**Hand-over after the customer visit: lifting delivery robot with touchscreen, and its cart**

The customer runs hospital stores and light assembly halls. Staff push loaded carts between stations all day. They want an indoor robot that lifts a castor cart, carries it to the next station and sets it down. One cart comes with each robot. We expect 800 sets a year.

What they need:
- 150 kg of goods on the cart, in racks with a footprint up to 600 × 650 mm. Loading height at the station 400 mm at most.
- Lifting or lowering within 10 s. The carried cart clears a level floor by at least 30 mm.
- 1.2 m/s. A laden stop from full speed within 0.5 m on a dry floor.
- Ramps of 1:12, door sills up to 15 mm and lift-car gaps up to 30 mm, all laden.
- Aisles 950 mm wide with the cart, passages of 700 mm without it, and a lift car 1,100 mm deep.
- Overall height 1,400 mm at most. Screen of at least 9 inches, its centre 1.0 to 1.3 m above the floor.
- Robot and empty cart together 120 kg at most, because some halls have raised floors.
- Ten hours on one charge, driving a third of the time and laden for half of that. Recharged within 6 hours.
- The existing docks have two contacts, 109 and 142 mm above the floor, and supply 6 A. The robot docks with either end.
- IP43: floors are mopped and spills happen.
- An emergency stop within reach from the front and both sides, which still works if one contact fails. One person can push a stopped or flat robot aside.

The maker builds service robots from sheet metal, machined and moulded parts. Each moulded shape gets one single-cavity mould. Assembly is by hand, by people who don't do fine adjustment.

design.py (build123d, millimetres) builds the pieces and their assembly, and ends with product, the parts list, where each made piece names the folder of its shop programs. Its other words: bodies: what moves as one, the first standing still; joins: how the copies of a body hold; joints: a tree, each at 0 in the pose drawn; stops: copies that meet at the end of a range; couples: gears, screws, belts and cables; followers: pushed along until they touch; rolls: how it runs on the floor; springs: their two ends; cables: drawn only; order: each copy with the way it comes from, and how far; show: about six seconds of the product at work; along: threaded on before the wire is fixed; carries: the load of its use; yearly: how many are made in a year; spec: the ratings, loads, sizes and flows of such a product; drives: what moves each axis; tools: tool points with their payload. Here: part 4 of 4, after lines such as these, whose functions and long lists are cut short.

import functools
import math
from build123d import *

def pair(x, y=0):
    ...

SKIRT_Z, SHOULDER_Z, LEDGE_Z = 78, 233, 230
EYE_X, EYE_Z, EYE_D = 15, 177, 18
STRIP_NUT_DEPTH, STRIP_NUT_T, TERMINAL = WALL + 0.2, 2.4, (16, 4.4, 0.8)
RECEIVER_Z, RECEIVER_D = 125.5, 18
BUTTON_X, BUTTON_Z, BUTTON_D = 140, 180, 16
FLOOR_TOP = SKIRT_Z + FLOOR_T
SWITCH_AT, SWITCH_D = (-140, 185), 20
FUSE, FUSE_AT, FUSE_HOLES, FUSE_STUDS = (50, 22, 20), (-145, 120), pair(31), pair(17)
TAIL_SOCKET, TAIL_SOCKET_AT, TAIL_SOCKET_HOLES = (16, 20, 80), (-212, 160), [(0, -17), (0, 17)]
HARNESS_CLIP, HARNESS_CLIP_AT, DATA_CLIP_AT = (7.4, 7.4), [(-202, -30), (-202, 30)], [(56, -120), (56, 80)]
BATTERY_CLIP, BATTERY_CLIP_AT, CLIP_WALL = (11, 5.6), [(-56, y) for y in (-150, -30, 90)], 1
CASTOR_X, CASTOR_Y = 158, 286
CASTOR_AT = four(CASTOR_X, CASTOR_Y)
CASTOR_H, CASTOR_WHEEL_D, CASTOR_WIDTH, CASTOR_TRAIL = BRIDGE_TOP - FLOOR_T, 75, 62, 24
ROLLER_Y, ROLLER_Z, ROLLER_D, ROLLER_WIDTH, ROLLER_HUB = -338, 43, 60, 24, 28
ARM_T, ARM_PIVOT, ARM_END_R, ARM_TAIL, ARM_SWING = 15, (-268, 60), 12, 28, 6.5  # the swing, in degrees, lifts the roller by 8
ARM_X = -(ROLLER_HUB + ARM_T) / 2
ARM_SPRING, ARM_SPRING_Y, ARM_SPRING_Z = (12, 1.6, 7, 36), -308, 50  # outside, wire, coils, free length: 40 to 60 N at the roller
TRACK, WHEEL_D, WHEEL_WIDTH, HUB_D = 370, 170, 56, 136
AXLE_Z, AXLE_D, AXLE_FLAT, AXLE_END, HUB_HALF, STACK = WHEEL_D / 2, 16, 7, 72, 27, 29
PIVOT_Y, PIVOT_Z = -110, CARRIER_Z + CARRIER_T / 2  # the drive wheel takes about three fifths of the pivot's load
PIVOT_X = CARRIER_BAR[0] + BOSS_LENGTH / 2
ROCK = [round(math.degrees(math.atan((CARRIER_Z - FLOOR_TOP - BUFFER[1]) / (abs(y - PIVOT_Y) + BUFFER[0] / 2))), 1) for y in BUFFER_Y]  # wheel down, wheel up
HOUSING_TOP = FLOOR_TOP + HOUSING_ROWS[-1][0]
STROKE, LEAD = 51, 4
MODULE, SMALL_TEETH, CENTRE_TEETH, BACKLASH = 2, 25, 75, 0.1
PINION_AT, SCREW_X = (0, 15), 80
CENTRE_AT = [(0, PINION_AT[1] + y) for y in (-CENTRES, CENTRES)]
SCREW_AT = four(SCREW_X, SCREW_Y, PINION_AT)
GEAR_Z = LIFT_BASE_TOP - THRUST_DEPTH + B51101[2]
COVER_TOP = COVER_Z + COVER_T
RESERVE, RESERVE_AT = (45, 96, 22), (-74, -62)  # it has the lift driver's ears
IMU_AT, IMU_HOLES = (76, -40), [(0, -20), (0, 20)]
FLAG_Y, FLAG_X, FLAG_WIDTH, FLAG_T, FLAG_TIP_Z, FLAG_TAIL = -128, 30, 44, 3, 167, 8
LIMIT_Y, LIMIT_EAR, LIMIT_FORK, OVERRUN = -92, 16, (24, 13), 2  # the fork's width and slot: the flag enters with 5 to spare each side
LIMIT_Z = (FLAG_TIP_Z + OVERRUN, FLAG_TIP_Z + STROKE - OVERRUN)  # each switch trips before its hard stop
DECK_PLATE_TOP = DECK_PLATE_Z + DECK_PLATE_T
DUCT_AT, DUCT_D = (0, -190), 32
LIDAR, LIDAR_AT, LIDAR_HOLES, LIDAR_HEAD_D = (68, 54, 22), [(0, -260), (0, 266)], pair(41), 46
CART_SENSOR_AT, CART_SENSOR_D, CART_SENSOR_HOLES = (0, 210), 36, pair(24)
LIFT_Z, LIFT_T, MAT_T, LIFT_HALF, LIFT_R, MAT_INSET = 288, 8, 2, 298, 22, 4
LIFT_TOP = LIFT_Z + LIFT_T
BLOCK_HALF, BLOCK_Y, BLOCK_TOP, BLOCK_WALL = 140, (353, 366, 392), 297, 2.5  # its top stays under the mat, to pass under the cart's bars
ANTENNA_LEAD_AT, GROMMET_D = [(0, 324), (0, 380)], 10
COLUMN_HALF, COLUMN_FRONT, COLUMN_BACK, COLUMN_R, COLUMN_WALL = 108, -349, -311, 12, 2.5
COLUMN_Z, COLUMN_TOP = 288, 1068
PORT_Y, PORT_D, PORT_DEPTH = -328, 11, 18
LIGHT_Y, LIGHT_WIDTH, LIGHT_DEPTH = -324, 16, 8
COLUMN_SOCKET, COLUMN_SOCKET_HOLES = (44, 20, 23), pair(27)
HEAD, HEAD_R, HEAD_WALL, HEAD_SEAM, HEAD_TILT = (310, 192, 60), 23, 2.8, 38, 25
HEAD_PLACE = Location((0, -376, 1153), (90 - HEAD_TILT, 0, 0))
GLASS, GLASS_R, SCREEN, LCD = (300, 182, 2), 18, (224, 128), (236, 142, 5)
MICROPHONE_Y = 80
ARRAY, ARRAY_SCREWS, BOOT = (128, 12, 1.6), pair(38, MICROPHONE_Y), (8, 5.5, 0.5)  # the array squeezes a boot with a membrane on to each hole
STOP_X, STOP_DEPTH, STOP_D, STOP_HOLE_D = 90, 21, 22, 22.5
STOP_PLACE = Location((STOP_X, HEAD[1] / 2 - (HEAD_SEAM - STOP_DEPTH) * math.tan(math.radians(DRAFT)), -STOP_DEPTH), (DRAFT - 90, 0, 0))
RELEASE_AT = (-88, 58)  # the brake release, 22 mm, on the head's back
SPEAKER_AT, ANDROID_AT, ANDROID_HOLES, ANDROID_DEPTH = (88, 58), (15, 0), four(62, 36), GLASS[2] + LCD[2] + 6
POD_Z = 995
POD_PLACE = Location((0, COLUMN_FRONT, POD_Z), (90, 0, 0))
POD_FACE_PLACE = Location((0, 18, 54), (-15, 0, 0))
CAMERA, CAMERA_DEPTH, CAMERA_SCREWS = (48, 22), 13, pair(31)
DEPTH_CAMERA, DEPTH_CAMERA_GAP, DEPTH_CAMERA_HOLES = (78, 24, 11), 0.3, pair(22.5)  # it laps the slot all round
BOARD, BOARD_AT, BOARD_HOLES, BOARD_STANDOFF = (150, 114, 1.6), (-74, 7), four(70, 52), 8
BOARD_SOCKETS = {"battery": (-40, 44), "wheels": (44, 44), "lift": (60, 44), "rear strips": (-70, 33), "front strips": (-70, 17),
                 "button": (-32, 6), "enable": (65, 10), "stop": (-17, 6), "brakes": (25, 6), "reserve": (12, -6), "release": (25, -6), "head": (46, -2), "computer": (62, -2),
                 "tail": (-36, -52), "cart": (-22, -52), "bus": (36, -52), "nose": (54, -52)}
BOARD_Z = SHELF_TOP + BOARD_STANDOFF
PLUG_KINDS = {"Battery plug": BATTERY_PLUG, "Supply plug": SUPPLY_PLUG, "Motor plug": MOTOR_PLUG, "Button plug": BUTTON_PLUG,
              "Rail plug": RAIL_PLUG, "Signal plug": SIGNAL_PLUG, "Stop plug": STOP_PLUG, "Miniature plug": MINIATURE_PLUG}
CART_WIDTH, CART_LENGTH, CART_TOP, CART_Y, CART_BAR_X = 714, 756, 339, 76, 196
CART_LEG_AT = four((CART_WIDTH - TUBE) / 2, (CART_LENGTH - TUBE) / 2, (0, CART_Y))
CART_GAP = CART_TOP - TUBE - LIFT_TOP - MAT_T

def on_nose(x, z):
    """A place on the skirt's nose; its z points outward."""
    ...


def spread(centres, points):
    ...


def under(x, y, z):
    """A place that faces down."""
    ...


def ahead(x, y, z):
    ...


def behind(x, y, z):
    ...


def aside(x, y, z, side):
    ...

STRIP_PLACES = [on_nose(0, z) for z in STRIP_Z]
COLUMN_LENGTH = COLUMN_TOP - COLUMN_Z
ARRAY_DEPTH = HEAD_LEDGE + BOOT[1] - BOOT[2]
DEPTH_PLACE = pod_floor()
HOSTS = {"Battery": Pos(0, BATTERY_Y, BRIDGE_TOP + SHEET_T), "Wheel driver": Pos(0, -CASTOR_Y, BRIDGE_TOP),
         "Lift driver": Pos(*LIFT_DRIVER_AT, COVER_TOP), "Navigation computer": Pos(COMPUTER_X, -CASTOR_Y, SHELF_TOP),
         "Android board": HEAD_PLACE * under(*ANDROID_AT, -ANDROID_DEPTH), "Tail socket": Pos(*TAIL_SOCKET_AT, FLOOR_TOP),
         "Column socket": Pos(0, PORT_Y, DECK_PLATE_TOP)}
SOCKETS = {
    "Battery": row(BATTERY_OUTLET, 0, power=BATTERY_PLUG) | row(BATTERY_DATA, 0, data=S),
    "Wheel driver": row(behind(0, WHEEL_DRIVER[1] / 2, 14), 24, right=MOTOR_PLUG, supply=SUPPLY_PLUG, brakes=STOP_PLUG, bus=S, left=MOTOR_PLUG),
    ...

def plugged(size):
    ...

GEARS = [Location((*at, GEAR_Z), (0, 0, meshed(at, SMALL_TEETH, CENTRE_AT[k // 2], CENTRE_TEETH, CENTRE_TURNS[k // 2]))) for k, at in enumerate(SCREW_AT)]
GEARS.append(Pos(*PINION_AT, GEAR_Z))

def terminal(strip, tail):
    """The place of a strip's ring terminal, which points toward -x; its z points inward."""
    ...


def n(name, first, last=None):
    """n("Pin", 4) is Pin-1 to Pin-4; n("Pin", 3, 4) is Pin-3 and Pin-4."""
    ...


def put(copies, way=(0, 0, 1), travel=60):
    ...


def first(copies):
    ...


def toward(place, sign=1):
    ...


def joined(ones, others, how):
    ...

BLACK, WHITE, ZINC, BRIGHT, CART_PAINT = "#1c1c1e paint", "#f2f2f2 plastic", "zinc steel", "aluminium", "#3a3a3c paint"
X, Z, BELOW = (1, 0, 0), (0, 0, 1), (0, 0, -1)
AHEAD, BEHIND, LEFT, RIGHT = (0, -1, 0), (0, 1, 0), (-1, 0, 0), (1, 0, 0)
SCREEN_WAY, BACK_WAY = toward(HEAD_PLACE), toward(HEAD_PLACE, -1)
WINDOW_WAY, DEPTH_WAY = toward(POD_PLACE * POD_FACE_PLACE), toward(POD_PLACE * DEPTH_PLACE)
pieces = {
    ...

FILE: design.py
    **{name: {"bought": size} for size, names in {
        "ISO7380 M3x6": ["Limit switch screw", "Depth camera screw", "Android board screw", "Rear block screw", "Strap screw"],
        "ISO7380 M3x8": ["Inertial unit screw", "Cart sensor screw", "Lidar screw", "Column socket screw"], "ISO7380 M3x16": ["Board screw"],
        "ISO7380 M4x8": ["Tail socket screw", "Wheel housing screw", "Main fuse screw", "Reserve pack screw"],
        "ISO7380 M4x10": ["Lift motor screw", "Guide bushing screw", "Shelf screw", "Roller bracket screw", "Lift driver screw", "Tray screw", "Wheel driver screw",
                          "Computer screw", "Block floor screw", "Switch bracket screw"],
        "ISO7380 M4x12": ["Shell screw", "Deck cover screw"], "DIN137 M4": ["Wave washer"],
        "ISO7380 M5x8": ["Sleeve set screw"], "ISO7380 M5x10": ["Shaft end screw"], "ISO7380 M5x16": ["Castor screw"], "ISO7380 M5x30": ["Front castor screw"],
        "ISO7380 M6x20": ["Head clamp screw"], "ISO7380 M6x30": ["Lift base screw"],
        "ISO7380 M8x16": ["Stop washer screw"], "ISO7380 M8x20": ["Guide flange screw"], "ISO7380 M8x25": ["Post screw"],
        "ISO7380 M10x35": ["Gear axle screw"],
        "ISO4762 M4x6": ["Spring pilot screw"], "ISO4762 M6x40": ["Gear cover screw"], "ISO4762 M6x35": ["Column screw"], "ISO4762 M8x60": ["Clamp screw"], "ISO4762 M8x50": ["Deck screw"],
        "ISO10642 M3x12": ["Flag screw"], "ISO10642 M5x16": ["Lift plate screw"],
        "ISO10642 M8x25": ["Sleeve screw"], "ISO2338 6x60": ["Lift dowel"], "ISO4032 M5": ["Front castor nut"], "ISO7040 M10": ["Pivot nut"],
        "TAPPING 2.2x6.5": ["Camera screw", "Microphone screw"], "TAPPING 2.9x9.5": ["Depth bracket screw"], "TAPPING 3.5x13": ["Pod screw", "Head screw"],
        "STUD M3x15": ["Strip stud"], "ISO4032 M3": ["Strip nut", "Terminal nut"], "ISO7040 M5": ["Castor nut"], "ISO7089 M10": ["Gear axle washer"],
    }.items() for name in names},
    "Column foot screw": {"bought": "ISO7380 M8x25", "finish": ZINC},
    "Cart castor screw": {"bought": "ISO7380 M5x16", "finish": "blackened steel"}, "Cart castor nut": {"bought": "ISO7040 M5", "finish": "blackened steel"},
    "Roller bolt": {"bought": "ISO7380 M8x55", "finish": "blackened steel"}, "Roller nut": {"bought": "ISO7040 M8", "finish": "blackened steel"},
}

CART_FRAME = n("Cart end rail", 2) + n("Cart side rail", 2) + n("Cart bar", 3) + n("Cart inner cross bar", 2) + n("Cart outer cross bar", 2)
SIDE_NAMES = {1: "right", 2: "left"}  # as the robot drives
bodies = {
    "chassis": ["Floor plate-1"],
    "lift": ["Lift plate-1", "Lift mat-1", "Limit flag-1", *n("Flag screw", 2), *n("Lift plate screw", 8), *n("Sleeve set screw", 8),
             *(copy for name in ("Lead nut", "Nut sleeve", "Sleeve screw", "Guide shaft", "Stop washer",
                                 "Stop washer screw", "Guide flange", "Guide flange screw") for copy in n(name, 4))],
    **{f"centre gear {k}": [f"Centre gear-{k}", *n("Gear bearing outer", 2 * k - 1, 2 * k)] for k in (1, 2)},
    "pinion": ["Lift motor shaft-1", "Small gear-5", "Gear key-5", "Shaft end washer-5", "Shaft end screw-5"],
    "roller arm": ["Roller arm-1", *n("Arm bush", 2), "Spring pilot screw-1", "Roller hub-1", "Roller bolt-1", "Roller nut-1"],
    "roller": ["Threshold roller-1"],
    "cart": CART_FRAME + ["Cart board-1"] + n("Cart leg", 4) + n("Cart foot", 4) + n("Cart castor plate", 4) + n("Cart castor screw", 16) + n("Cart castor nut", 16),
}
joints = [
    {"name": "lift", "type": "slide", "on": "chassis", "moves": "lift", "at": [0, 0, LIFT_Z], "axis": Z, "range": [0, STROKE]},
    *({"name": f"centre gear {k}", "type": "hinge", "on": "chassis", "moves": f"centre gear {k}", "at": [x, y, GEAR_Z], "axis": Z} for k, (x, y) in enumerate(CENTRE_AT, 1)),
    {"name": "pinion", "type": "hinge", "on": "chassis", "moves": "pinion", "at": [*PINION_AT, GEAR_Z], "axis": Z},
    {"name": "roller arm", "type": "hinge", "on": "chassis", "moves": "roller arm", "at": [ARM_X, *ARM_PIVOT], "axis": LEFT, "range": [0, ARM_SWING]},
    {"name": "roller", "type": "hinge", "on": "roller arm", "moves": "roller", "at": [0, ROLLER_Y, ROLLER_Z], "axis": X},
    # The cart is no part of the robot: it stands free on its castors until the mat takes it up
    {"name": "cart", "type": "slide", "on": "chassis", "moves": "cart", "at": [0, 0, CART_TOP], "axis": Z, "range": [0, STROKE - CART_GAP], "loose": True},
]
# The lift driver stops at the limit switches. The gap under the plate is open, so the lift lowers only while both lidars see nobody within reach of it
stops = [{"joint": "lift", "at": 0, "between": ["Nut sleeve-1", "Gear cover-1"]},
         {"joint": "lift", "at": STROKE, "between": ["Stop washer-1", "Guide bushing-1"]},
         *({"joint": "roller arm", "at": end, "between": ["Roller arm-1", "Floor plate-1"]} for end in (0, ARM_SWING))]
RATIO = CENTRE_TEETH / SMALL_TEETH
# The pinion drives both centre gears, and each of those two screws; the couples run backward from the lift
couples = [{"follows": f"screw {k}", "drive": "lift", "ratio": -360 / LEAD, "between": [f"Lead screw-{k}", f"Lead nut-{k}"], "unit": True} for k in (1, 2, 3, 4)]
couples += [{"follows": f"centre gear {k}", "drive": f"screw {2 * k - 1}", "ratio": -1 / RATIO, "between": [f"Centre gear-{k}", f"Small gear-{2 * k - 1}"]} for k in (1, 2)]
couples.append({"follows": "pinion", "drive": "centre gear 1", "ratio": -RATIO, "between": ["Small gear-5", "Centre gear-1"]})
drive_units, floor_wheels = [], []


def castor_nuts(nuts):
    """They are slid in under the castor's plate and held with a spanner."""
    return [{"put": nuts[k::2], "path": [[x, 0, 0], [0, 0, -110]]} for k, x in enumerate((-14, 14))]


def castors(name, *numbers):
    return [put([f"{name} plate-{k}", f"{name} fork-{k}", f"{name} wheels-{k}"], BELOW, 130) for k in numbers]


for k, side in SIDE_NAMES.items():
    s, both, all_four = 2 * k - 3, (2 * k - 1, 2 * k), (4 * k - 3, 4 * k)
    inward, outward = (-s, 0, 0), (s, 0, 0)
    motor = [f"Hub motor rotor-{k}", f"Hub motor cover-{k}", f"Tyre-{k}", *n("Hub motor bearing", *both)]
    bodies[f"{side} carrier"] = [f"Wheel carrier-{k}", f"Axle clamp-{k}", f"Axle pad-{k}", f"Hub motor stator-{k}", f"Castor plate-{k}", *n("Clamp screw", *both),
                                 *n("Pivot bush", *both), *n("Front castor screw", *all_four), *n("Front castor nut", *all_four)]
    bodies[f"{side} wheel"] = motor
    joints += [{"name": f"{side} suspension", "type": "hinge", "on": "chassis", "moves": f"{side} carrier", "at": [s * PIVOT_X, PIVOT_Y, PIVOT_Z], "axis": X,
                "range": [-ROCK[0], ROCK[1]], "holds_by": "load"},
               {"name": f"{side} wheel", "type": "hinge", "on": f"{side} carrier", "moves": f"{side} wheel", "at": [s * TRACK / 2, 0, AXLE_Z], "axis": X}]
    stops += [{"joint": f"{side} suspension", "at": -ROCK[0], "between": [f"Wheel carrier-{k}", f"Rubber buffer-{k}"]},
              {"joint": f"{side} suspension", "at": ROCK[1], "between": [f"Wheel carrier-{k}", f"Rubber buffer-{k + 2}"]}]
    floor_wheels.append([f"{side} wheel", f"Tyre-{k}"])
    drive_units += [
        {"group": f"{side} rocker", "steps": [first(f"Wheel carrier-{k}"), put(f"Pivot bush-{both[0]}", inward, 20), put(f"Pivot bush-{both[1]}", outward, 20),
                                              *castors("Castor", k), *castor_nuts(n("Front castor nut", *all_four)), put(n("Front castor screw", *all_four), Z, 35)]},
        put(f"@{side} rocker", Z, 200), put(f"Pivot screw-{k}", outward, 125), put(f"Pivot nut-{k}", inward, 20),
        put(f"Axle pad-{k}", BELOW), put([f"Hub motor stator-{k}", *motor], BELOW, 130), put(f"Axle clamp-{k}", BELOW), put(n("Clamp screw", *both), BELOW, 70)]

for k, (x, y) in enumerate(SCREW_AT, 1):
    bodies[f"screw {k}"] = [f"{name}-{k}" for name in ("Lead screw", "Small gear", "Gear key", "Thrust bearing washer", "Shaft end washer", "Shaft end screw")] + n("Screw bearing inner", 2 * k - 1, 2 * k)
    joints.append({"name": f"screw {k}", "type": "hinge", "on": "chassis", "moves": f"screw {k}", "at": [x, y, GEAR_Z], "axis": Z})

for name, carriers, places in (("Castor", ["right carrier", "left carrier", "chassis", "chassis"], CASTOR_AT), ("Cart castor", ["cart"] * 4, CART_LEG_AT)):
    for k, (body, (x, y)) in enumerate(zip(carriers, places), 1):
        fork, wheel = f"{name.lower()} {k} swivel", f"{name.lower()} {k} wheel"
        trail = -CASTOR_TRAIL if "carrier" in body else CASTOR_TRAIL
        bodies[fork], bodies[wheel] = [f"{name} fork-{k}"], [f"{name} wheels-{k}"]
        joints += [{"name": fork, "type": "hinge", "on": body, "moves": fork, "at": [x, y, CASTOR_H], "axis": Z},
                   {"name": wheel, "type": "hinge", "on": fork, "moves": wheel, "at": [x, y + trail, CASTOR_WHEEL_D / 2], "axis": X}]
        floor_wheels.append([wheel, f"{name} wheels-{k}"])

PLUGS = [(f"{name}-{k}", host, place) for name, size in PLUG_KINDS.items() for k, (host, place) in enumerate(plugged(size), 1)]
joins = [
    # MIG fillet welds, stitched
    *joined(["Castor bridge-1", "Driver bridge-1", "Cross rib-1", *n("Floor rib", 2), *n("Pivot bracket", 2), *n("Window plate", 2)], ["Floor plate-1"] * 9, "weld"),
    *joined(n("Floor rib", 2) * 2, ["Castor bridge-1"] * 2 + ["Driver bridge-1"] * 2, "weld"),
    *joined(n("Deck rib", 2) + n("Column pad", 2), ["Deck plate-1"] * 4, "weld"),
    *joined(n("Deck rib", 2), n("Column pad", 2), "weld"),
    *joined(n("Cart end rail", 2) * 2, sorted(n("Cart side rail", 2) * 2), "weld"),
    *joined(n("Cart bar", 3) * 2, sorted(n("Cart end rail", 2) * 3), "weld"),
    *joined(n("Cart inner cross bar", 2) * 2, ["Cart bar-1", "Cart bar-3", "Cart bar-2", "Cart bar-2"], "weld"),
    *joined(n("Cart outer cross bar", 2) * 2, ["Cart bar-1", "Cart bar-3", *n("Cart side rail", 2)], "weld"),
    *joined(n("Cart leg", 4), sorted(n("Cart end rail", 2) * 2), "weld"),
    *joined(n("Cart leg", 4), n("Cart side rail", 2) * 2, "weld"),
    *joined(n("Cart foot", 4), n("Cart leg", 4), "weld"),
    *joined(n("Pivot bush", 4), sorted(n("Wheel carrier", 2) * 2), "press"), *joined(n("Lift dowel", 2), ["Lift base-1"] * 2, "press"),
    *joined(n("Arm bush", 2), ["Roller arm-1"] * 2, "press"),
    *joined(n("Screw bearing outer", 8), ["Lift base-1"] * 8, "press"),
    *joined(n("Gear bearing outer", 4), sorted(n("Centre gear", 2) * 2), "press"),
    *joined(n("Strip stud", 8), sorted(n("Charging strip", 4) * 2), "press"),  # their heads are clinched into the brass
    *joined(n("Strap standoff", 4), ["Battery tray-1"] * 4, "press"),  # clinched from inside
    *joined(n("Ultrasonic sensor", 2) + n("Dock receiver", 2), ["Front shell-1"] * 3 + ["Rear shell-1"], "snap"), *joined(n("Hole plug", 2), ["Column-1"] * 2, "snap"),
    ["Cable bushing-1", "Deck plate-1", "snap"], *joined(n("Grommet", 2), ["Block floor-1"] * 2, "press"),
    *([copy, f"{host}-1", "snap"] for copy, host, _ in PLUGS),
    # Methacrylate adhesive
    *joined(n("Shell lug", 12), ["Front shell-1"] * 4 + ["Rear shell-1"] * 4 + sorted(n("Side panel", 2) * 2), "glue"),
    *joined(n("Seam cover", 4), sorted(n("Side panel", 2) * 2), "glue"),
    # Neutral-cure silicone, under the lower end only
    *joined(n("Diffuser", 2), ["Column foot-1"] * 2, "glue"),
    # Polyurethane adhesive
    *joined(["Cart board-1"] * 7, CART_FRAME[:7], "glue"),
    # Adhesive tape; the mats have it on their whole backs
    *joined(n("Harness clip", 4) + n("Battery lead clip", 3), ["Wheel housing-1"] * 2 + ["Floor plate-1"] * 5, "glue"), ["Drip mat-1", "Top plate-1", "glue"],
    *joined(n("Light tape", 2), ["Column-1"] * 2, "glue"), ["Floor seal-1", "Floor plate-1", "glue"],
    ["Lift mat-1", "Lift plate-1", "glue"], ["Battery pad-1", "Battery strap-1", "glue"], ["Antenna-1", "Block floor-1", "glue"],
    ["Glass tape-1", "Head bezel-1", "glue"], ["Touch glass-1", "Glass tape-1", "glue"], ["Speaker-1", "Head back-1", "glue"],
    ["Pod window-1", "Camera pod-1", "glue"], *joined(["Head gasket-1", *n("Microphone boot", 4)], ["Head bezel-1"] * 5, "glue"),
]


def shell_steps(name, k, sign):
    way = lambda place, side=1: [sign * v if i < 2 else v for i, v in enumerate(toward(place, side))]
    outside, inside = way(STRIP_PLACES[0]), way(STRIP_PLACES[0], -1)
    steps = [first(f"{name}-1"), put(n("Shell lug", 4 * k - 3, 4 * k), BELOW, 30)]
    for strip in (2 * k - 1, 2 * k):
        steps += [{"group": f"strip {strip}", "steps": [first(f"Charging strip-{strip}"), put(n("Strip stud", 2 * strip - 1, 2 * strip), outside, 20)]},
                  put(f"@strip {strip}", outside, 20)]
    steps += [put(n("Strip nut", 4 * k - 3, 4 * k), inside, 15), put(n("Ring terminal", 2 * k - 1, 2 * k), inside, 15),
              put(n("Terminal nut", 2 * k - 1, 2 * k), inside, 15), put(f"Dock receiver-{k}", outside, 20)]
    if k == 1:
        return steps + [put(f"Ultrasonic sensor-{i}", way(on_nose(x, EYE_Z)), 25) for i, x in ((1, -EYE_X), (2, EYE_X))]
    button = on_nose(BUTTON_X, BUTTON_Z)
    return steps + [put("Power button-1", way(button), 30), put("Power button nut-1", way(button, -1), 25)]


def plug_in(*hosts, room=14, reach=None):
    """room: how far a plug is drawn back; reach: its way from there out into the open."""
    return [{"put": [copy], "path": [toward(place, room), *[reach] * bool(reach)]} for copy, host, place in PLUGS if host in hosts]


def keyed(k):
    return [put(f"Gear key-{k}", [round(v, 5) for v in Plane(GEARS[k - 1]).x_dir], 10), put(f"Small gear-{k}", BELOW, 50)]


# Machine screws without a lock nut, spring washer or wave washer go in with medium thread locker; gears and lead screws are greased. The guide flanges are tightened last, through the raised lift plate.
# The deck's leads are laid, drawn down through the bushing and plugged in before its cover goes on. The mast is wired on the bench, held over
# its socket, plugged in and lowered. The leads of nose and tail are long enough to be plugged in with their shell 300 off.
order = [
    first("Floor plate-1"), put(n("Window plate", 2)), put(["Castor bridge-1", "Driver bridge-1"]), put(n("Floor rib", 2)), put(n("Pivot bracket", 2)), put("Cross rib-1", BELOW),
    put("Rear castor well-1", LEFT, 120), put("Rear castor well-2", RIGHT, 120),
    *castors("Castor", 3, 4), *castor_nuts(n("Castor nut", 8)), put(n("Castor screw", 8), Z, 20), put("Spring pilot screw-2", BELOW, 20),
    {"group": "roller", "steps": [
        first("Roller bracket-1"),
        {"group": "roller arm", "steps": [first("Roller arm-1"), put("Arm bush-1", RIGHT, 20), put("Arm bush-2", LEFT, 20), put("Spring pilot screw-1", Z, 30),
                                          put(["Threshold roller-1", "Roller hub-1"], RIGHT), put("Roller bolt-1", RIGHT), put("Roller nut-1", LEFT, 20)]},
        put("@roller arm", RIGHT), put("Arm screw-1", RIGHT), put("Roller spring-1", Z, 40)]},
    put("@roller", BELOW), put(n("Roller bracket screw", 4), BELOW, 20),
    put("Main switch-1", BELOW), put("Main switch nut-1"),
    put(n("Wheel housing", 2), Z, 110), put(n("Wave washer", 8), Z, 20), put(n("Wheel housing screw", 8) + n("Rubber buffer", 4), Z, 20),
    put(["Tail socket-1", "Main fuse-1", *n("Harness clip", 4), *n("Battery lead clip", 3)]), put(n("Tail socket screw", 2) + n("Main fuse screw", 2), Z, 20),
    *drive_units, put(n("Front castor well", 2), Z, 80),
    put(n("Frame post", 4)), put(n("Post washer", 4), BELOW, 20), put(n("Post screw", 4), BELOW, 30),

    {"group": "lift gearing", "steps": [
        first("Lift base-1"), put(n("Lift dowel", 2)), put("Gear pan-1"),
        *(put([f"Screw bearing outer-{k}", f"Screw bearing inner-{k}"], BELOW, 30) for k in range(8, 0, -1)),
        *(put([f"Thrust bearing seat-{k}", f"Thrust bearing washer-{k}"], Z, 20) for k in (1, 2, 3, 4)),
        put(n("Gear axle", 2)),
        *(step for k in (1, 2) for step in (
            {"group": f"centre gear {k}", "steps": [first(f"Centre gear-{k}"), *(put([f"Gear bearing outer-{i}", f"Gear bearing inner-{i}"], BELOW, 25) for i in (2 * k, 2 * k - 1))]},
            put(f"@centre gear {k}"))),
        put(n("Gear axle washer", 2)), put(n("Gear axle screw", 2)),
        *(step for k in (1, 2, 3, 4) for step in (
            {"group": f"screw {k}", "steps": [first([f"Lead screw-{k}", f"Lead nut-{k}"]), *keyed(k)]}, put(f"@screw {k}"))),
        put(n("Shaft end washer", 4), BELOW, 20), put(n("Shaft end screw", 4), BELOW, 25)]},
    put("@lift gearing", Z, 200), put(n("Lift base screw", 4)), put(n("Cover post", 6)),
    {"group": "gear cover", "steps": [
        first("Gear cover-1"), put(["Lift motor-1", "Lift motor shaft-1"]), put(n("Lift motor screw", 4), BELOW, 20), *keyed(5),
        put("Shaft end washer-5", BELOW, 20), put("Shaft end screw-5", BELOW, 20),
        put(["Lift driver-1", "Brake reserve pack-1", "Inertial unit-1", "Switch bracket-1"]), put(n("Spring washer", 4), Z, 20),
        put(n("Lift driver screw", 2) + n("Reserve pack screw", 2) + n("Inertial unit screw", 2) + n("Switch bracket screw", 2), Z, 20),
        put(n("Limit switch", 2), AHEAD, 30), put(n("Limit switch screw", 4), AHEAD, 20)]},
    put("@gear cover", Z, 150), put(n("Gear cover screw", 6)),
    put(n("Nut sleeve", 4), Z, 110), put(n("Sleeve set screw", 8)[::2], LEFT, 10), put(n("Sleeve set screw", 8)[1::2], RIGHT, 10),

    {"group": "battery tray", "steps": [first("Battery tray-1"), put(n("Strap standoff", 2), RIGHT, 15), put(n("Strap standoff", 3, 4), LEFT, 15)]},
    put("@battery tray"), put(n("Spring washer", 5, 8), Z, 20), put(n("Tray screw", 4), Z, 20), put("Battery-1"),
    {"group": "strap", "steps": [first("Battery strap-1"), put("Battery pad-1", BELOW, 110)]}, put("@strap", Z, 120),
    put(n("Strap screw", 2), LEFT, 15), put(n("Strap screw", 3, 4), RIGHT, 15),
    put("Wheel driver-1"), put(n("Spring washer", 9, 12), Z, 20), put(n("Wheel driver screw", 4), Z, 20), *plug_in("Wheel driver", reach=[0, 0, 150]),
    put(n("Shelf standoff", 4), Z, 20), put("Shelf-1"), put(n("Shelf screw", 4), Z, 20), put("Board tray-1"),
    put(["Power board-1", "Navigation computer-1"]), put(n("Spring washer", 13, 16), Z, 20), put(n("Board screw", 4) + n("Computer screw", 4), Z, 20),
    *plug_in("Lift driver", "Battery"),
    put("Top plate-1", Z, 170), put("Drip mat-1", Z, 80), put(n("Deck spacer", 4)),

    {"group": "deck", "steps": [
        first("Deck plate-1"), put(n("Column pad", 2)), put(n("Deck rib", 2)),
        put(n("Guide bushing", 4)), put(n("Guide bushing screw", 16), Z, 20),
        put(["Cart sensor-1", "Cable bushing-1", "Column socket-1", *n("Lidar", 2)]), put(n("Cart sensor screw", 2) + n("Column socket screw", 2) + n("Lidar screw", 4), Z, 30),
        *(step for k in (1, 2, 3, 4) for step in (
            {"group": f"guide {k}", "steps": [first(f"Guide shaft-{k}"), put(f"Guide flange-{k}", Z, 20), put(f"Guide flange screw-{k}", Z, 25), put(f"Guide collar-{k}", BELOW, 110)]},
            put(f"@guide {k}", Z, 120))),
        put(n("Stop washer", 4), BELOW, 20), put(n("Stop washer screw", 4), BELOW, 25),
        {"group": "rear block", "steps": [first("Block floor-1"), put("Antenna-1"), put("Rear block-1"), put(n("Rear block screw", 2), AHEAD, 20)]},
        put("@rear block", BELOW, 70), put(n("Spring washer", 17, 18), BELOW, 20), put(n("Block floor screw", 2) + n("Grommet", 2), BELOW, 20)]},
    put("@deck", Z, 150), put(n("Post washer", 5, 8), Z, 40), put(n("Deck screw", 4), Z, 80),
    *plug_in("Navigation computer", room=35, reach=[250, 0, 0]),
    put("Deck cover-1"), put(n("Wave washer", 9, 12), Z, 20), put(n("Deck cover screw", 4), Z, 20),

    {"group": "mast", "steps": [
        first("Column-1"), put("Column foot-1", BELOW), put(n("Column block", 2), BELOW), put(n("Column screw", 4), BELOW),
        put("Light tape-1", LEFT, 20), put("Light tape-2", RIGHT, 20), put(n("Diffuser", 2), Z, COLUMN_LENGTH),
        {"group": "pod", "steps": [
            first("Camera pod-1"),
            {"group": "depth camera", "steps": [first("Depth camera-1"), put("Depth camera bracket-1", DEPTH_WAY, 30), put(n("Depth camera screw", 2), DEPTH_WAY, 15)]},
            put("@depth camera", BEHIND), put(n("Depth bracket screw", 2), BEHIND, 25),
            {"group": "pod window", "steps": [first("Pod window-1"), put("Colour camera-1", [-v for v in WINDOW_WAY], 20), put(n("Camera screw", 2), [-v for v in WINDOW_WAY], 15)]},
            put("@pod window", WINDOW_WAY, 30)]},
        put("@pod", AHEAD), put(n("Pod screw", 2), BEHIND), put(n("Hole plug", 2), BEHIND, 10),
        {"group": "head back", "steps": [first("Head back-1"), put("Brake release button-1", BACK_WAY, 40), put(["Brake release nut-1", "Speaker-1"], SCREEN_WAY, 40)]},
        put("@head back"), put(n("Compression sleeve", 4), Z, 20), put(n("Head clamp plate", 2), Z, 30), put(n("Head clamp screw", 4), Z, 25),
        {"group": "screen", "steps": [
            first("Head bezel-1"), put("Stop button-1", toward(HEAD_PLACE * STOP_PLACE), 40), put("Stop button nut-1", toward(HEAD_PLACE * STOP_PLACE, -1), 35),
            put(["Head gasket-1", *n("Microphone boot", 4)], BACK_WAY, 40), put("Microphone array-1", BACK_WAY, 40), put(n("Microphone screw", 2), BACK_WAY, 15),
            put("Glass tape-1", SCREEN_WAY, 30), put(["Touch glass-1", "Display-1"], SCREEN_WAY, 30),
            put("Android board-1", BACK_WAY, 30), put(n("Android board screw", 4), BACK_WAY, 20), *plug_in("Android board")]},
        put("@screen", SCREEN_WAY), put(n("Head screw", 4), BACK_WAY, 60)]},
    *plug_in("Column socket"), put("@mast", Z, 100), put(n("Column foot screw", 2), Z, 30),

    *plug_in("Tail socket"), put("Floor seal-1", BELOW),
    *(step for k, way in ((1, LEFT), (2, RIGHT)) for step in (
        {"group": f"side {k}", "steps": [first(f"Side panel-{k}"), put(n("Shell lug", 7 + 2 * k, 8 + 2 * k), BELOW, 30), put(n("Seam cover", 2 * k - 1, 2 * k), [-v for v in way], 20)]},
        put(f"@side {k}", way))),
    {"group": "nose", "steps": shell_steps("Front shell", 1, 1)}, put("@nose", AHEAD, 300),
    {"group": "tail", "steps": shell_steps("Rear shell", 2, -1)}, put("@tail", BEHIND, 300),
    put(n("Shell screw", 12), BELOW, 20),

    {"group": "lift plate", "steps": [first("Lift plate-1"), put("Limit flag-1", BELOW), put(n("Flag screw", 2), Z, 20)]},
    put("@lift plate", Z, 140), put(n("Sleeve screw", 4) + n("Lift plate screw", 8), Z, 30), put("Lift mat-1"),

    {"group": "cart", "steps": [
        first("Cart end rail-1"), *(put(copy) for copy in CART_FRAME[2:4] + CART_FRAME[1:2] + CART_FRAME[4:]),
        put(n("Cart leg", 4), BELOW), put(n("Cart foot", 4), BELOW),
        *castors("Cart castor", 1, 2, 3, 4), *castor_nuts(n("Cart castor nut", 16)), put(n("Cart castor screw", 16), Z, 20), put("Cart board-1")]},
    put("@cart", BEHIND, 750),
]


BEND = 3.2  # a cable's bend radius, in diameters
RED, GREY = "red rubber", "grey rubber"


def stub(end, d):
    """A cable's end and its first corner; end is a place, or a place and the distance to that corner."""
    place, reach = end if isinstance(end, tuple) else (end, (BEND + 0.4) * d)
    return [place.position, (place * Pos(0, 0, reach)).position]


def lead(d, start, way, end, finish="black rubber", moves=None):
    """A cable that leaves start and end along their z and turns at the corners of way. moves: the body that carries start."""
    corners = [*stub(start, d), *map(Vector, way), *stub(end, d)[::-1]]
    ways = [(b - a).normalized() for a, b in zip(corners, corners[1:])]
    points = [(corners[0], ways[0])]
    for corner, before, after in zip(corners[1:], ways, ways[1:]):
        tangent = BEND * d * math.tan(math.radians(before.get_angle(after)) / 2)
        points += [(corner - before * tangent, before), (corner + after * tangent, after)] * (tangent > 0.2)
    points.append((corners[-1], ways[-1]))
    through = [["chassis", [round(v, 2) for v in p], [round(v, 4) for v in w]] for p, w in points]
    if moves:  # its first bend hangs free, as slack for the travel
        through[:4] = [[moves, *point[1:]] for point in through[:2]]
    return {"d": d, "finish": finish, "through": through}


def plug(host, name, pole=0):
    """pole: -1 or 1 for the minus or plus lead of a two-pole plug."""
    size, place = SOCKETS[host][name]
    return HOSTS[host] * place * Pos(pole * (size[0] - 2) / 4, 0, size[3])


def board(name, high, x=0, y=0):
    """A socket of the power board, and how far its lead rises."""
    return Pos(x, y - CASTOR_Y, BOARD_Z + BOARD[2]) * Pos(*BOARD_AT) * Pos(*BOARD_SOCKETS[name]), high


def clipped(x, z, y0, y1, on=FLOOR_TOP):
    """A run through the clips on the floor plate, or on the wheel housing."""
    return [(x, y, on + CLIP_WALL + z) for y in (y0, y1)]


def duct(x, y, z0, z1):
    return [(DUCT_AT[0] + x, DUCT_AT[1] + y, z) for z in (z0, z1)]


def to_column(name, z):
    """The way round the front lidar to the column socket, and the end of that socket's flying lead."""
    return [(-54, -222, z), (-54, -300, z)], (behind(plug("Column socket", name).position.X, PORT_Y + COLUMN_SOCKET[1] / 2, z), 18)


def up_column(name, lane, x, y=0):
    """Up the column's middle chamber to the neck. A loop in the lane's plane lets the mast be held 150 over its socket."""
    loop = [(side, PORT_Y + lane, z) for side, z in ((-26, 400), (-26, 520), (0, 520), (0, 420), (26, 420), (26, 560))]
    return plug("Column socket", name), [(plug("Column socket", name).position.X, PORT_Y, 310), (plug("Column socket", name).position.X, PORT_Y + lane, 345), *loop,
                                         (x, PORT_Y + lane, 640), (x, PORT_Y + y, 720), (x, PORT_Y + y, COLUMN_TOP + 20)]

def nose_loop(y, low, high):
    """Slack beside the board, over the castor's well."""
    return [(-168, -347, low), (-220, -306, low), (-222, y, low), (-222, y, high), (-218, -306, high)]


def tail_loop(z):
    """Slack beside the battery, over the castor's well."""
    return [(-180, 338, z), (-180, 200, z), (-200, 200, z), (-200, 316, z), (-220, 316, z), (-220, 230, z)]


def in_head(*points):
    return [(HEAD_PLACE * Pos(*point)).position for point in points]


def in_shell(place, depth, tail=False):
    return Rot(0, 0, 180 * tail) * place * under(0, 0, -depth)


def strip_lead(strip, tail=False):
    return terminal(strip, tail) * aside(TERMINAL[0], 0, TERMINAL[1] / 2 + 0.2, 1)


def tail_lead(name, pole=0):
    return plug("Tail socket", name, pole) * under(0, 0, -SOCKETS["Tail socket"][name][0][3] - TAIL_SOCKET[1])


computer, android = functools.partial(plug, "Navigation computer"), functools.partial(plug, "Android board")
wheel_driver, lift_driver, tail_socket = (functools.partial(plug, host) for host in ("Wheel driver", "Lift driver", "Tail socket"))
SWITCH_TERMINALS = [Pos(x, y, SKIRT_Z + 26) for x, y in spread([SWITCH_AT], pair(5))]
FUSE_TERMINALS = [Pos(x, y, FLOOR_TOP + FUSE[2]) for x, y in spread([FUSE_AT], FUSE_STUDS)]
LIDAR_Z, RECEIVER = DECK_PLATE_TOP + 11, on_nose(0, RECEIVER_Z)

# Supply rails and harness
#   battery  25.6 V 30 Ah, from one polarised plug through a 40 A fuse beside it and the main switch to the power board's polarised plug; 6 mm2 leads. Its gauge tells
#            the computer charge, current and temperature. Charged at 6 A from either pair of strips, each through a 10 A fuse and an ideal diode; the board senses the dock's voltage
#   drives   25.6 V 34 A, through two relays in series: wheel driver (it draws 24 A at most) and lift driver (10 A fuse). Diodes return braking current to the battery
#   switched 25.6 V 5 A, through its fuse, plugs of 10 A and the power button: the relays' coils, the brakes and the three converters
#   brakes   25.6 V 0.8 A, through the stop button and a changeover relay; with that relay off, from the 21.6 V reserve pack while the release button is held
#   12 V 3 A: navigation computer, which has the radios and feeds both lidars and the inertial unit
#   12 V 3 A: Android board, which feeds display, speaker, microphones, both cameras and both light tapes
#   5 V 1 A: the board's controller, ultrasonic sensors, dock receivers and cart sensor
# Contact 1 of the stop button feeds the first drive relay's coil, the brakes and the lift driver's enable input; contact 2 feeds the coils of the second drive relay,
# the precharge relay and the brakes' relay, and the wheel driver's enable input. So either contact alone cuts the drives off. The controller reads both contacts and
# switches the coils' returns: when either opens it keeps all off until both have opened and Resume is touched, then checks that no relay has welded and precharges.
# Each hub motor's lead carries its phases (11 A rated, 28 A peak), encoder and spring brake to the wheel driver, which only passes the brakes' rail on.
# The lift motor's lead carries its phases (10 A peak) and Hall sensors to the lift driver, which also reads both limit switches.
# The computer reaches both drivers and the power board by CAN, the battery by RS485 and the Android board by Ethernet.
cables = [
    # Battery, main fuse and main switch
    lead(5, plug("Battery", "power", 1), [], (FUSE_TERMINALS[1], 93.5), RED),
    lead(5, (FUSE_TERMINALS[0], 24), [], (SWITCH_TERMINALS[0], 22), RED),
    lead(5, (SWITCH_TERMINALS[1], 24), [(-135, 146, 128), (-130, 146, 86), *clipped(BATTERY_CLIP_AT[0][0] - 2.7, 2.8, 124, -204), (-112, -204, 208)], board("battery", 47, y=-3.6), RED),
    lead(5, plug("Battery", "power", -1), [(-129, 167, 86), *clipped(BATTERY_CLIP_AT[0][0] + 2.7, 2.8, 146, -212), (-84, -212, 192)], board("battery", 32, y=3.6)),
    lead(3, plug("Battery", "data"), [(128, 172, 88), *clipped(DATA_CLIP_AT[0][0], 2, 130, -208), (124, -208, 140), (124, -208, 176)], computer("battery"), GREY),
    # Drives and brakes
    lead(8, board("wheels", 34), [(-26, -178, 194)], (wheel_driver("supply"), 40)),
    *(lead(7, (aside(s * (TRACK / 2 - AXLE_END + 6), 0, AXLE_Z, -s), 30), [(s * 80, -110, 94), (s * 80, -170, 94)], wheel_driver(side), moves=f"{side} carrier")
      for side, s in (("right", -1), ("left", 1))),
    lead(3, board("brakes", 22), [(-2, -256, 182), (6, -212, 170), (0, -206, 121)], wheel_driver("brakes"), "yellow rubber"),
    *(lead(1.6, ahead(RESERVE_AT[0] + 16 + x, RESERVE_AT[1] - RESERVE[1] / 2, COVER_TOP + 15), [(x - 42, -124, 172), (x - 52, -210, 186), (x - 62, -260, 190)], board("reserve", 29, x), finish)
      for x, finish in ((1.25, RED), (-1.25, "black rubber"))),
    lead(5, board("lift", 48), [(-42, -208, 208), (-42, -100, 196), (-104, 20, 196), (-104, 88, 214)], (lift_driver("supply"), 24)),
    lead(2.5, board("enable", 40), [(-4, -250, 201), (-6, -218, 198), (-13, -180, 180), (-24, -130, 160), (-44, -8, 160), (-68, 8, 170)], lift_driver("enable"), "yellow rubber"),
    lead(6, behind(8, PINION_AT[1] + 132, COVER_TOP + 30), [(-44, 170, 196), (-44, 96, 206)], (lift_driver("motor"), 28)),
    lead(2.5, aside(FLAG_X - LIMIT_FORK[0] / 2, LIMIT_Y - 7, LIMIT_Z[0], -1), [(-40, -99, 169), (-40, -4, 169)], lift_driver("lower"), GREY),
    lead(2.5, aside(FLAG_X - LIMIT_FORK[0] / 2, LIMIT_Y - 7, LIMIT_Z[1], -1), [(-34, -90, 186), (-80, -6, 182)], lift_driver("upper"), GREY),
    # Computer
    lead(4, board("computer", 28), [(12, -250, 188), (10, -212, 161)], computer("supply")),
    lead(3, board("bus", 50), [(16, -300, 210), (22, -196, 190), (22, -196, 161)], (computer("board"), 33), GREY),
    lead(3, wheel_driver("bus"), [(70, -205, 134)], computer("wheels"), GREY),
    lead(3, (lift_driver("bus"), 34), [(50, 60, 221), (56, -60, 200), (46, -180, 168), (86, -190, 161)], computer("lift"), GREY),
    lead(3, aside(IMU_AT[0] + 15, IMU_AT[1], COVER_TOP + 7, 1), [(110, -80, 161), (110, -176, 161)], computer("inertial"), GREY),
    # Deck
    lead(4, behind(22, LIDAR_AT[0][1] + LIDAR[1] / 2, LIDAR_Z), [*duct(8, -5, LIDAR_Z + 8, 200), (54, -196, 200)], (computer("front"), 20), GREY),
    lead(4, ahead(-26, LIDAR_AT[1][1] - LIDAR[1] / 2, LIDAR_Z), [(-26, 180, 266), (-6, 120, 261), (6, -150, 266), *duct(7, 3, 266, 206), (70, -187, 206)], (computer("rear"), 24), GREY),
    lead(2, (behind(0, BLOCK_Y[1] + 5, 272), 9), [(*ANTENNA_LEAD_AT[1], 246), (*ANTENNA_LEAD_AT[0], 246), (*ANTENNA_LEAD_AT[0], 267), (-16, 308, 262), (-53, 308, 260),
                                                  (-53, 200, 260), (-14, 118, 260), (0, -150, 264), *duct(2, 9, 264, 212), (86, -181, 212)], (computer("antenna"), 22)),
    lead(3, ahead(0, CART_SENSOR_AT[1] - 15, DECK_PLATE_TOP + 6), [(2, 120, 262), (2, 60, 272), (-8, -100, 272), *duct(-3, 9, 272, 221), (-30, -181, 221), (-96, -250, 221)], board("cart", 61), GREY),
    # From the chassis to the column socket
    *(lead(d, start, [*duct(x, y, low, z), *way], end, finish) for name, d, start, x, y, low, z, finish in (
        ("supply", 4, board("head", 56), -3, -7, 216, 264, "black rubber"), ("link", 4, computer("head"), 2, -8, 190, 268.5, GREY),
        ("release", 3, board("release", 61), -9, -3, 221, 273, GREY), ("stop", 4, board("stop", 54), -8, 3, 214, 278, "yellow rubber")) for way, end in [to_column(name, z)]),
    # Column and head
    *(lead(d, start, [*way, *more], end, finish) for d, (start, way), more, end, finish in (
        (4, up_column("supply", -9, -14), [], android("supply"), "black rubber"), (4, up_column("link", -3, -8.5), [], android("link"), GREY),
        (3, up_column("release", 3, -11, 4.6), in_head((-60, 10, -48), (RELEASE_AT[0], 20, -18)), HEAD_PLACE * Pos(*RELEASE_AT, 30 - HEAD[2]), GREY),
        (4, up_column("stop", 9, 11, 4.6), in_head((60, 0, -50), (STOP_X, 14, -36)), HEAD_PLACE * STOP_PLACE * under(0, 0, -32), "yellow rubber"))),
    lead(3, POD_PLACE * POD_FACE_PLACE * under(0, 0, -CAMERA_DEPTH - 1.6), [(2, -362, POD_Z + 3), (8.5, PORT_Y - 1, POD_Z + 3), (8.5, PORT_Y - 1, COLUMN_TOP + 20)], android("colour")),
    lead(3, (POD_PLACE * DEPTH_PLACE * Pos(14, -9, DEPTH_CAMERA[2]), 8), [(-1, -356, POD_Z - 3), (13.5, PORT_Y - 1, POD_Z - 3), (13.5, PORT_Y - 1, COLUMN_TOP + 20)], android("depth")),
    *(lead(2, (Pos(s * (COLUMN_HALF - LIGHT_DEPTH + 1.1), LIGHT_Y, COLUMN_TOP - 10), 50), in_head((s * 70, 16, -46)), android(side), RED) for side, s in (("right", -1), ("left", 1))),
    lead(1, (HEAD_PLACE * under(ANDROID_AT[0], 56, -GLASS[2] - LCD[2]), 25.2), [], android("display"), "white plastic"),
    lead(2, HEAD_PLACE * aside(SPEAKER_AT[0] - 11, SPEAKER_AT[1], -48, -1), in_head((48, 50, -44)), android("speaker"), RED),
    lead(3, (HEAD_PLACE * under(-3, MICROPHONE_Y, -ARRAY_DEPTH - ARRAY[2]), 24), [], android("microphones"), GREY),
    # The nose's leads have a loop, so that it can be drawn 300 forward and unplugged
    *(lead(2.5, start, [*way, (x, y, z), (x, y, top)], board("nose", top - BOARD_Z - BOARD[2], dx), GREY) for start, way, x, y, z, top, dx in (
        ((in_shell(on_nose(EYE_X, EYE_Z), 18), 9), [], 160, -341, EYE_Z, 198, 3.5), ((in_shell(on_nose(-EYE_X, EYE_Z), 18), 9), [], 168, -345, 160, 204, 0),
        ((in_shell(RECEIVER, 12), 9), [(80, -346, 150)], 176, -342, 150, 210, -3.5))),
    lead(3, strip_lead(0), [(-80, -352, 112), (-104, -352, 149), *nose_loop(-244, 149, 185), (-208, -318, 204), (-138, -318, 204)], board("front strips", 44, y=-2.5)),
    lead(3, strip_lead(1), [(-80, -354, 142), (-100, -353, 156), *nose_loop(-252, 156, 178), (-202, -328, 178), (-200, -326, 210), (-130, -324, 210)], board("front strips", 50, y=2.5), RED),
    # The tail's leads have a loop too. It unplugs beside the wheel, and its harness runs over the wheel housing
    lead(3, strip_lead(0, True), [(-100, 356, 112), (-140, 353, 114), *tail_loop(114)], tail_socket("charge", -1)),
    lead(3, strip_lead(1, True), [(-100, 356, 142), (-128, 353, 142), (-160, 352, 122), *tail_loop(122)], tail_socket("charge", 1), RED),
    lead(2.5, (in_shell(RECEIVER, 12, True), 9), [(-128, 348, 126), (-160, 343, 136), *tail_loop(136)], tail_socket("receiver"), GREY),
    lead(3, in_shell(on_nose(BUTTON_X, BUTTON_Z), 24, True), [(-196, 312, 200), (-196, 140, 200), (-218, 140, 200), (-218, 300, 190), (-218, 300, 154)], tail_socket("button"), GREY),
    lead(3, (tail_lead("charge", -1), 30), [*clipped(HARNESS_CLIP_AT[0][0] + 1.7, 1.9, 66, -200, HOUSING_TOP), (-190, -250, 194)], board("rear strips", 34, y=-2.5)),
    lead(3, (tail_lead("charge", 1), 24), [*clipped(HARNESS_CLIP_AT[0][0] + 1.7, 5.4, 72, -194, HOUSING_TOP), (-188, -244, 200)], board("rear strips", 40, y=2.5), RED),
    lead(2.5, (tail_lead("receiver"), 18), [*clipped(HARNESS_CLIP_AT[0][0] - 1.7, 1.9, 84, -262, HOUSING_TOP), (-190, -320, 192)], board("tail", 32), GREY),
    lead(3, tail_lead("button"), [*clipped(HARNESS_CLIP_AT[0][0] - 1.7, 5.4, 96, -230, HOUSING_TOP), (-196, -274, 196)], board("button", 36), GREY),
]

product = {
    "name": "Lifting delivery robot with touchscreen column and castor cart",
    "yearly": 800,
    "pieces": pieces, "bodies": bodies, "joins": joins, "joints": joints, "stops": stops, "couples": couples,
    "followers": [{"joint": "cart", "between": ["Cart bar-2", "Lift mat-1"], "toward": -1}],
    "springs": [{"copy": "Roller spring-1", "from": ["roller arm", [ARM_X, ARM_SPRING_Y, ARM_SPRING_Z]], "to": ["chassis", [ARM_X, ARM_SPRING_Y, SKIRT_Z]]}],
    "rolls": {"along": AHEAD, "wheels": floor_wheels},
    "drives": [*({"joint": f"{side} wheel", "by": [f"Hub motor stator-{k}", f"Hub motor rotor-{k}"], "rated": 12, "peak": 30, "speed": 810, "brake": True} for k, side in SIDE_NAMES.items()),
               {"joint": "lift", "by": ["Lift motor-1", "Lift motor shaft-1"], "rated": 3000, "peak": 4500, "speed": 6.7}],
    "tools": [{"on": "Lift plate-1", "at": [0, 0, LIFT_TOP + MAT_T], "payload_kg": 150}],
    "carries": [{"on": n("Cart bar", 3), "newtons": 1470}],
    "cables": cables, "order": order,
    "show": [{"move": {"lift": STROKE}, "seconds": 1.5}, {"move": {"roll": 600}, "seconds": 2.5}, {"move": {"lift": 0}, "seconds": 1.5}],
    "spec": {"grams": 106000,
             "size": [None, None, 1240], "volts": 25.6, "run_hours": 10,
             "ip": 43,
             "loads": [{"on": "Lift plate-1", "newtons": 1470, "way": BELOW, "at": [0, CART_Y, LIFT_TOP]}]},
}
